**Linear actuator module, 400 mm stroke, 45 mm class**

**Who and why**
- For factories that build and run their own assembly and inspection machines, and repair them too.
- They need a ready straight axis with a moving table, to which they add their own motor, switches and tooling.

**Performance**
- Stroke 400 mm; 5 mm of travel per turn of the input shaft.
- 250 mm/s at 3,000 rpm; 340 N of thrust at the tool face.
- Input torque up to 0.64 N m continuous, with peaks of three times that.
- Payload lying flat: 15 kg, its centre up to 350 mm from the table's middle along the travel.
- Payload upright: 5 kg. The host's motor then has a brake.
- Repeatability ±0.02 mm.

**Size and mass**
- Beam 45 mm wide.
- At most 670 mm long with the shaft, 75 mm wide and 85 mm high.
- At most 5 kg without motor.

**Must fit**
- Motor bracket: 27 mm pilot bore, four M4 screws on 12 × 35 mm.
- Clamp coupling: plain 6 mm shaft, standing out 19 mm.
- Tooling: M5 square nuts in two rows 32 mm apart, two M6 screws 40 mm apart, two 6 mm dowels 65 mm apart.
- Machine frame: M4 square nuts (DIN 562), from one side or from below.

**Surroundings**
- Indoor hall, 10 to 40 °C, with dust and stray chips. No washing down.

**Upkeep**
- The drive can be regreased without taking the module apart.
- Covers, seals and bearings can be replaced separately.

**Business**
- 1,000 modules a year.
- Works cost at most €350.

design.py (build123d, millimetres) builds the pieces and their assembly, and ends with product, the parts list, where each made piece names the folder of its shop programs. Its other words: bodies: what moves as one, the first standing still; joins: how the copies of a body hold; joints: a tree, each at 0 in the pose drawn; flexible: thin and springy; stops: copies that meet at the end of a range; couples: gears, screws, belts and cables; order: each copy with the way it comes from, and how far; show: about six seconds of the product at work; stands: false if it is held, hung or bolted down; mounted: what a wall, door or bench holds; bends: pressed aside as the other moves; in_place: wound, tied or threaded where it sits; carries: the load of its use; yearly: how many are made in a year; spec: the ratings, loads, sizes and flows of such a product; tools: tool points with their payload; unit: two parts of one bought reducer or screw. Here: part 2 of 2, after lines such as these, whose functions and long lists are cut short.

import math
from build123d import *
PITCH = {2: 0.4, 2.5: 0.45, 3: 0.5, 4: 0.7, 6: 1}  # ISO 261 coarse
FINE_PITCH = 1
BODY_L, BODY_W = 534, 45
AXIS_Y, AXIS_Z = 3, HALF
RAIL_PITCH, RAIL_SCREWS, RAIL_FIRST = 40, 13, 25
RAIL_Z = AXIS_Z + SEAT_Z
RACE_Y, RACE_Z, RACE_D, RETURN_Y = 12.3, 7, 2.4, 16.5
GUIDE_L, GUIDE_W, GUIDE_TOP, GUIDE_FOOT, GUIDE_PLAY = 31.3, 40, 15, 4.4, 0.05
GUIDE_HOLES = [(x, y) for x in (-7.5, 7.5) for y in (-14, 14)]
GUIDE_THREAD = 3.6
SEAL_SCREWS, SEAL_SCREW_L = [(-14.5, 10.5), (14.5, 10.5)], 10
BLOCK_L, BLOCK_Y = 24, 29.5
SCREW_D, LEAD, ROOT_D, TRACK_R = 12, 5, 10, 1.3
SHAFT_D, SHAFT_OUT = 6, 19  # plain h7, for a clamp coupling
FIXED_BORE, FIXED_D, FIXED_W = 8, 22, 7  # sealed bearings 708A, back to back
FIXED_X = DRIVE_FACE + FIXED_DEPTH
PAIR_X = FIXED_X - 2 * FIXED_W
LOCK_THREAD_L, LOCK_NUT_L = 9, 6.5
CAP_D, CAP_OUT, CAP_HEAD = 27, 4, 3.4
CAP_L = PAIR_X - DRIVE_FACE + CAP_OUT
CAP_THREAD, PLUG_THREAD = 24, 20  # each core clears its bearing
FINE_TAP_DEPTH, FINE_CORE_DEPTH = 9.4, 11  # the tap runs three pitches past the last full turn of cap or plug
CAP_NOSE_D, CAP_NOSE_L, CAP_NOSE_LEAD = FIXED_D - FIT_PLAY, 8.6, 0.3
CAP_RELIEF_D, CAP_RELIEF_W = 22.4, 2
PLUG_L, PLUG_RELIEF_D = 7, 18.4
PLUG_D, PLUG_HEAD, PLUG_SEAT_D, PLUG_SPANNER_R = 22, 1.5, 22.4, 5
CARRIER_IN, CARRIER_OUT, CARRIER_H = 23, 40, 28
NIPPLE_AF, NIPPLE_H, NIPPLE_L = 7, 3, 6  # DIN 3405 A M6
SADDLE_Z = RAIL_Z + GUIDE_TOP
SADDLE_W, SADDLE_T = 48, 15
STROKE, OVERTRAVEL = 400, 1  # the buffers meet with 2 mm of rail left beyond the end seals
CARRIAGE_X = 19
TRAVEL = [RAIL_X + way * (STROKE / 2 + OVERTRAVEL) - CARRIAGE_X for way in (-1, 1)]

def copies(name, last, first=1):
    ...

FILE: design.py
def guide_copies(k):
    """The parts of guide block k, which comes assembled."""
    return [f"Guide block-{k}", *copies("Seal screw", 4 * k, 4 * k - 3),
            *[copy for name in ("Return cap", "End seal", "Bottom seal") for copy in copies(name, 2 * k, 2 * k - 1)]]


def bearing_copies(name, k):
    """The parts of bearing k, which comes assembled."""
    return [*[f"{name} {part}-{k}" for part in ("inner ring", "balls", "outer ring")], *copies(f"{name} seal", 2 * k, 2 * k - 1)]


def thread(male, d, start, end, pitch=None):
    return {"male": male, "d": d, "pitch": pitch or PITCH[d], "from": start, "to": end}


def put(names, way, travel):
    return {"put": names, "from": way, "travel": travel}


GUIDE = "wide miniature linear guide, two ball blocks on a rail 24 x 9.5 x 525"
BALL_SCREW = "ball screw 12 x 5 C7 with flanged nut and machined ends"
FIXED_BEARING = "sealed angular contact ball bearing 708A-2RZ 8 x 22 x 7, matched DB, greased for life"
FAR_BEARING = "sealed deep groove ball bearing 606-2RZ 6 x 17 x 6, greased for life"
BAR, PROFILE, ACETAL = "aluminium 6061-T6", "aluminium 6063-T6", "acetal (POM)"
ANODISED, BLUE, BLACK = "anodised aluminium", "#1670dc plastic", "blackened steel"
DRIVE_END, FAR_END, BAND_SIDE, PLAIN_SIDE, ABOVE, BELOW = [-1, 0, 0], [1, 0, 0], [0, 1, 0], [0, -1, 0], [0, 0, 1], [0, 0, -1]
PAYLOAD_KG, THRUST, INPUT_TORQUE = 15, 340, 640
OVERHANG = 350  # of the full payload
EFFICIENCY = 0.9  # of the ball screw
HOME, FULL = TRAVEL[0] + OVERTRAVEL, TRAVEL[1] - OVERTRAVEL

product = {
    "name": "Ball screw linear module, 45 mm, stroke 400",
    "yearly": 1000,
    "pieces": {
        "Body": {"folder": "body", "material": PROFILE, "finish": ANODISED},
        "Nut strip": {"folder": "nut_strip", "material": "steel C45", "finish": BLACK},
        "Drive block": {"folder": "drive_block", "material": BAR, "finish": ANODISED,
                        "threads": [thread(False, CAP_THREAD, [-BLOCK_L, AXIS_Y, 0], [FINE_TAP_DEPTH - BLOCK_L, AXIS_Y, 0], FINE_PITCH)]},
        "Far block": {"folder": "far_block", "material": BAR, "finish": ANODISED,
                      "threads": [thread(False, PLUG_THREAD, [BLOCK_L - PLUG_HEAD, AXIS_Y, 0], [BLOCK_L - FINE_TAP_DEPTH, AXIS_Y, 0], FINE_PITCH)]},
        "Bearing cap": {"folder": "bearing_cap", "material": "stainless steel 303", "finish": "stainless steel",
                        "threads": [thread(True, CAP_THREAD, [0, 0, CAP_NOSE_L], [0, 0, CAP_L - CAP_HEAD - CAP_RELIEF_W], FINE_PITCH)]},
        "Spacer": {"folder": "spacer", "material": "stainless steel 303", "finish": "stainless steel"},
        "End plug": {"folder": "end_plug", "material": "stainless steel 303", "finish": "stainless steel",
                     "threads": [thread(True, PLUG_THREAD, [0, 0, 0], [0, 0, PLUG_L - PLUG_HEAD - CAP_RELIEF_W], FINE_PITCH)]},
        "Buffer": {"folder": "buffer", "material": "TPU", "finish": "black plastic"},
        "Band": {"folder": "band", "material": "stainless spring steel 301", "finish": "stainless steel", "flexible": True},
        "Clamp plate": {"folder": "clamp_plate", "material": "stainless steel 304", "finish": "stainless steel"},
        "Clamp cover": {"folder": "clamp_cover", "material": ACETAL, "finish": BLUE},
        "Nut holder": {"folder": "nut_holder", "material": BAR, "finish": "aluminium"},
        "Carrier": {"folder": "carrier", "material": BAR, "finish": ANODISED},
        "Carrier cover": {"folder": "carrier_cover", "material": PROFILE, "finish": ANODISED},
        "Band roller": {"folder": "band_roller", "material": ACETAL, "finish": "white plastic"},
        "Wiper cap": {"folder": "wiper_cap", "material": ACETAL, "finish": BLUE},
        "Saddle": {"folder": "saddle", "material": PROFILE, "finish": ANODISED},
        "Rail": {"bought": GUIDE, "material": "steel", "finish": "#77737a steel", "grams": 880},
        "Guide block": {"bought": GUIDE, "material": "steel", "finish": "steel", "grams": 66, "threads": [
            *[thread(False, 3, [x, y, GUIDE_TOP], [x, y, GUIDE_TOP - GUIDE_THREAD]) for x, y in GUIDE_HOLES],
            *[thread(False, 2, [way * GUIDE_L / 2, y, z], [way * (GUIDE_L / 2 - GUIDE_THREAD), y, z]) for way in (-1, 1) for y, z in SEAL_SCREWS]]},
        "Return cap": {"bought": GUIDE, "material": ACETAL, "finish": "#12733f plastic", "grams": 2},
        "End seal": {"bought": GUIDE, "material": "rubber NBR", "finish": "#dc2030 plastic", "grams": 0.6},
        "Bottom seal": {"bought": GUIDE, "material": ACETAL, "finish": "#dc2030 plastic", "grams": 0.3},
        "Seal screw": {"bought": GUIDE, "material": "stainless steel", "finish": "stainless steel", "grams": 0.3,
                       "threads": [thread(True, 2, [0, 0, 0], [0, 0, -SEAL_SCREW_L])]},
        "Ball screw": {"bought": BALL_SCREW, "material": "steel", "finish": "steel", "grams": 450,
                       "threads": [thread(True, FIXED_BORE, [0, 0, PAIR_X - LOCK_THREAD_L], [0, 0, PAIR_X], FINE_PITCH)]},
        "Ball nut": {"bought": BALL_SCREW, "material": "steel", "finish": "steel", "grams": 100},
        "Fixed bearing inner ring": {"bought": FIXED_BEARING, "material": "steel", "finish": "steel", "grams": 3},
        "Fixed bearing balls": {"bought": FIXED_BEARING, "material": "steel", "finish": "chrome", "grams": 2},
        "Fixed bearing outer ring": {"bought": FIXED_BEARING, "material": "steel", "finish": "steel", "grams": 7},
        "Fixed bearing seal": {"bought": FIXED_BEARING, "material": "rubber NBR", "finish": "black rubber", "grams": 0.2},
        "Far bearing inner ring": {"bought": FAR_BEARING, "material": "steel", "finish": "steel", "grams": 1.5},
        "Far bearing balls": {"bought": FAR_BEARING, "material": "steel", "finish": "chrome", "grams": 1},
        "Far bearing outer ring": {"bought": FAR_BEARING, "material": "steel", "finish": "steel", "grams": 3.5},
        "Far bearing seal": {"bought": FAR_BEARING, "material": "rubber NBR", "finish": "black rubber", "grams": 0.1},
        "Side felt": {"bought": "self-adhesive wool felt strip 1.5 x 2", "material": "felt", "finish": "grey felt", "grams": 0.1},
        "End felt": {"bought": "self-adhesive wool felt strip 3 x 2", "material": "felt", "finish": "grey felt", "grams": 0.06},
        "Magnet strip": {"bought": "rubber magnet strip 2 x 1.5", "material": "rubber", "finish": "black rubber", "grams": 6},
        "Circlip": {"bought": "circlip DIN 471 6 x 0.7", "material": "spring steel", "finish": BLACK, "grams": 0.1, "flexible": True},
        "Grease nipple": {"bought": "flush grease nipple DIN 3405 A M6", "material": "brass", "finish": "chrome", "grams": 2,
                          "threads": [thread(True, 6, [0, 0, 0], [0, 0, -NIPPLE_L])]},
        "Lock nut": {"bought": "self-locking bearing nut M8 x 1", "material": "steel", "finish": "zinc steel", "grams": 5,
                     "threads": [thread(False, FIXED_BORE, [0, 0, 0], [0, 0, LOCK_NUT_L], FINE_PITCH)]},
        "Plug ball": {"bought": "BALL 2.5"},
        "Grease ring": {"bought": "ORING 3x1", "material": "rubber NBR"},
        "Block dowel": {"bought": "ISO2338 4x16"},
        "Roller pin": {"bought": "ISO2338 2.5x20"},
        "Rail screw": {"bought": "ISO4762 M4x10", "finish": BLACK},
        "Block screw": {"bought": "ISO4762 M4x25", "finish": BLACK},
        "Saddle screw": {"bought": "ISO4762 M3x8", "finish": BLACK},
        "Flange screw": {"bought": "ISO4762 M3x12", "finish": BLACK},
        "Yoke screw": {"bought": "ISO4762 M3x8", "finish": BLACK},
        "Tenon screw": {"bought": "ISO4762 M6x35", "finish": BLACK},
        "Clamp screw": {"bought": "ISO7380 M3x8"},
        "Cover screw": {"bought": "ISO10642 M2.5x8", "finish": "stainless steel"},
        "Wiper screw": {"bought": "ISO10642 M2.5x8", "finish": "stainless steel"},
    },
    "bodies": {
        "frame": ["Body-1"],
        "carriage": ["Saddle-1", *copies("Saddle screw", 8), *copies("Tenon screw", 2), *guide_copies(1), *guide_copies(2),
                     "Carrier-1", "Carrier cover-1", *copies("Cover screw", 2), *copies("Wiper cap", 2), *copies("Wiper screw", 4),
                     *copies("Band roller", 2), *copies("Roller pin", 2), *copies("Side felt", 2), *copies("End felt", 2), "Grease nipple-1",
                     "Nut holder-1", *copies("Yoke screw", 4), "Grease ring-1", "Plug ball-1", "Ball nut-1", *copies("Flange screw", 4)],
        "screw": ["Ball screw-1", *copies("Fixed bearing inner ring", 2), "Spacer-1", "Lock nut-1", "Far bearing inner ring-1", "Circlip-1",
                  *copies("Fixed bearing balls", 2), "Far bearing balls-1"],
    },
    # The module is sold bare: motor, brake, encoder, switches, cables and guards belong to the host machine.
    "joints": [
        {"name": "X", "type": "slide", "on": "frame", "moves": "carriage", "at": [CARRIAGE_X, 0, RAIL_Z + RACE_Z], "axis": FAR_END, "range": TRAVEL},
        {"name": "input shaft", "type": "hinge", "on": "frame", "moves": "screw", "at": [FIXED_X - FIXED_W, AXIS_Y, AXIS_Z], "axis": FAR_END},
    ],
    "couples": [{"follows": "input shaft", "drive": "X", "ratio": -360 / LEAD, "between": ["Ball screw-1", "Ball nut-1"], "unit": True}],
    "stops": [{"joint": "X", "at": TRAVEL[0], "between": ["Ball nut-1", "Buffer-1"]},
              {"joint": "X", "at": TRAVEL[1], "between": ["Nut holder-1", "Buffer-2"]}],
    "bends": [["Band-1", copy] for copy in ("Carrier-1", "Nut holder-1", *copies("Band roller", 2), *copies("Wiper cap", 2),
                                            *copies("Roller pin", 2), *copies("End felt", 2))],
    "joins": [
        *[[copy, "Body-1", "glue"] for copy in copies("Magnet strip", 2)],
        ["Buffer-1", "Drive block-1", "snap"], ["Buffer-2", "Far block-1", "snap"],
        ["Clamp cover-1", "Drive block-1", "snap"], ["Clamp cover-2", "Far block-1", "snap"],
        # Each plate is a strap that two screws draw down on the band's end
        ["Band-1", "Clamp plate-1", "clamp"], ["Band-1", "Clamp plate-2", "clamp"],
        *[[copy, "Ball screw-1", "press"] for copy in (*copies("Fixed bearing inner ring", 2), "Far bearing inner ring-1")],
        *[[copy, "Nut holder-1", "press"] for copy in ("Plug ball-1", *copies("Roller pin", 2))],
        *[[copy, "Body-1", "press"] for copy in copies("Block dowel", 4)],
        *[[copy, "Carrier-1", "glue"] for copy in (*copies("Side felt", 2), *copies("End felt", 2))],
        *[[copy, "Nut holder-1", "glue"] for copy in copies("Side felt", 2)],
    ],
    # Screws, bearing cap and end plug go in with medium thread locker. The rail is pushed against its reference edge as it is tightened,
    # with its holes over the pockets; its screws take 2.8 N m.
    # The yoke screws take 1.3 N m. The tenon screws take 9 N m, last and with the carriage at the drive end, where the dowelled
    # bearing pair holds the nut on its axis.
    "order": [
        {"put": ["Body-1"]},
        put(copies("Block dowel", 2), DRIVE_END, 15),
        put(copies("Block dowel", 4, 3), FAR_END, 15),
        put(copies("Magnet strip", 2), BAND_SIDE, 10),
        put(["Nut strip-1"], FAR_END, BODY_L),
        put(["Rail-1"], ABOVE, 20),
        put(copies("Rail screw", RAIL_SCREWS), ABOVE, 20),
        put(guide_copies(1), FAR_END, 330),
        put(guide_copies(2), FAR_END, 260),
        {"group": "carrier", "steps": [
            {"put": ["Nut holder-1"]},
            put(["Plug ball-1"], ABOVE, 10),
            put(copies("Band roller", 2), BAND_SIDE, 15),
            put(copies("Roller pin", 2), ABOVE, 30),
            put(["Grease ring-1"], BAND_SIDE, 10),
            put(["Carrier-1"], BAND_SIDE, 20),
            put(copies("Yoke screw", 4), PLAIN_SIDE, 45),
            put(["Side felt-1"], BELOW, 10),
            {"put": ["Side felt-2"], "path": [[0, -3, 0], [0, 0, 25]]},
            put(["Grease nipple-1"], ABOVE, 15)]},
        {"group": "screw", "steps": [
            {"put": ["Ball screw-1", "Ball nut-1"]},
            put(["@carrier"], FAR_END, 330),
            put(copies("Flange screw", 4), DRIVE_END, 50)]},
        put(["@screw"], DRIVE_END, 570),
        {"group": "drive end", "steps": [{"put": ["Drive block-1"]}, put(["Buffer-1"], FAR_END, 15)]},
        put(["@drive end"], DRIVE_END, 100),
        put(copies("Block screw", 4), DRIVE_END, 40),
        *[put(bearing_copies("Fixed bearing", k), DRIVE_END, 60) for k in (1, 2)],
        *[put([copy], DRIVE_END, 40) for copy in ("Spacer-1", "Lock nut-1", "Bearing cap-1")],
        {"group": "far end", "steps": [{"put": ["Far block-1"]}, put(["Buffer-2"], DRIVE_END, 15)]},
        put(["@far end"], FAR_END, 80),
        put(copies("Block screw", 8, 5), FAR_END, 40),
        put(bearing_copies("Far bearing", 1), FAR_END, 25),
        put(["Circlip-1"], FAR_END, 20),
        put(["End plug-1"], FAR_END, 15),
        {"put": ["Band-1"], "in_place": "threaded"},
        put(["End felt-1"], DRIVE_END, 15),
        put(["Wiper cap-1"], DRIVE_END, 15),
        put(copies("Wiper screw", 2), DRIVE_END, 15),
        put(["End felt-2"], FAR_END, 15),
        put(["Wiper cap-2"], FAR_END, 15),
        put(copies("Wiper screw", 4, 3), FAR_END, 15),
        put(["Carrier cover-1"], BAND_SIDE, 10),
        put(copies("Cover screw", 2), BAND_SIDE, 15),
        put(copies("Clamp plate", 2), BAND_SIDE, 15),
        put(copies("Clamp screw", 4), BAND_SIDE, 15),
        put(copies("Clamp cover", 2), BAND_SIDE, 15),
        put(["Saddle-1"], ABOVE, 40),
        put(copies("Saddle screw", 8), ABOVE, 25),
        put(["Tenon screw-1"], DRIVE_END, 40),
        put(["Tenon screw-2"], FAR_END, 40),
    ],
    "show": [{"move": {"X": HOME}, "seconds": 1.5}, {"move": {"X": HOME + STROKE / 4}, "seconds": 0.8},
             {"move": {"X": HOME + STROKE / 2}, "seconds": 0.8}, {"move": {"X": FULL}, "seconds": 1.5}, {"move": {"X": 0}, "seconds": 1.4}],
    "tools": [{"on": "Saddle-1", "at": [CARRIAGE_X, 0, SADDLE_Z + SADDLE_T], "payload_kg": PAYLOAD_KG}],
    "carries": [{"on": ["Saddle-1"], "newtons": 10 * PAYLOAD_KG}],
    "stands": False,
    "mounted": ["Body-1"],
    "spec": {"grams": 4100,
             # The host's motor turns the input shaft; its torque is given as thrust at X
             "size": [BODY_L + 2 * BLOCK_L + SHAFT_OUT, CARRIER_OUT + SADDLE_W / 2, SADDLE_Z + SADDLE_T],
             "work": [{"drive": "X", "by": "motor", "out": "X", "travel": STROKE, "newtons": THRUST,
                       "rated": round(2 * math.pi * EFFICIENCY * INPUT_TORQUE / LEAD)}],
             "loads": [{"on": "Saddle-1", "newtons": THRUST, "way": FAR_END, "at": [CARRIAGE_X, 0, SADDLE_Z + SADDLE_T]},
                       {"on": "Saddle-1", "newtons": 10 * PAYLOAD_KG, "way": BELOW, "at": [CARRIAGE_X + OVERHANG, 0, SADDLE_Z + SADDLE_T]},
                       {"joint": "input shaft", "newton_metres": INPUT_TORQUE / 1000}]},
}
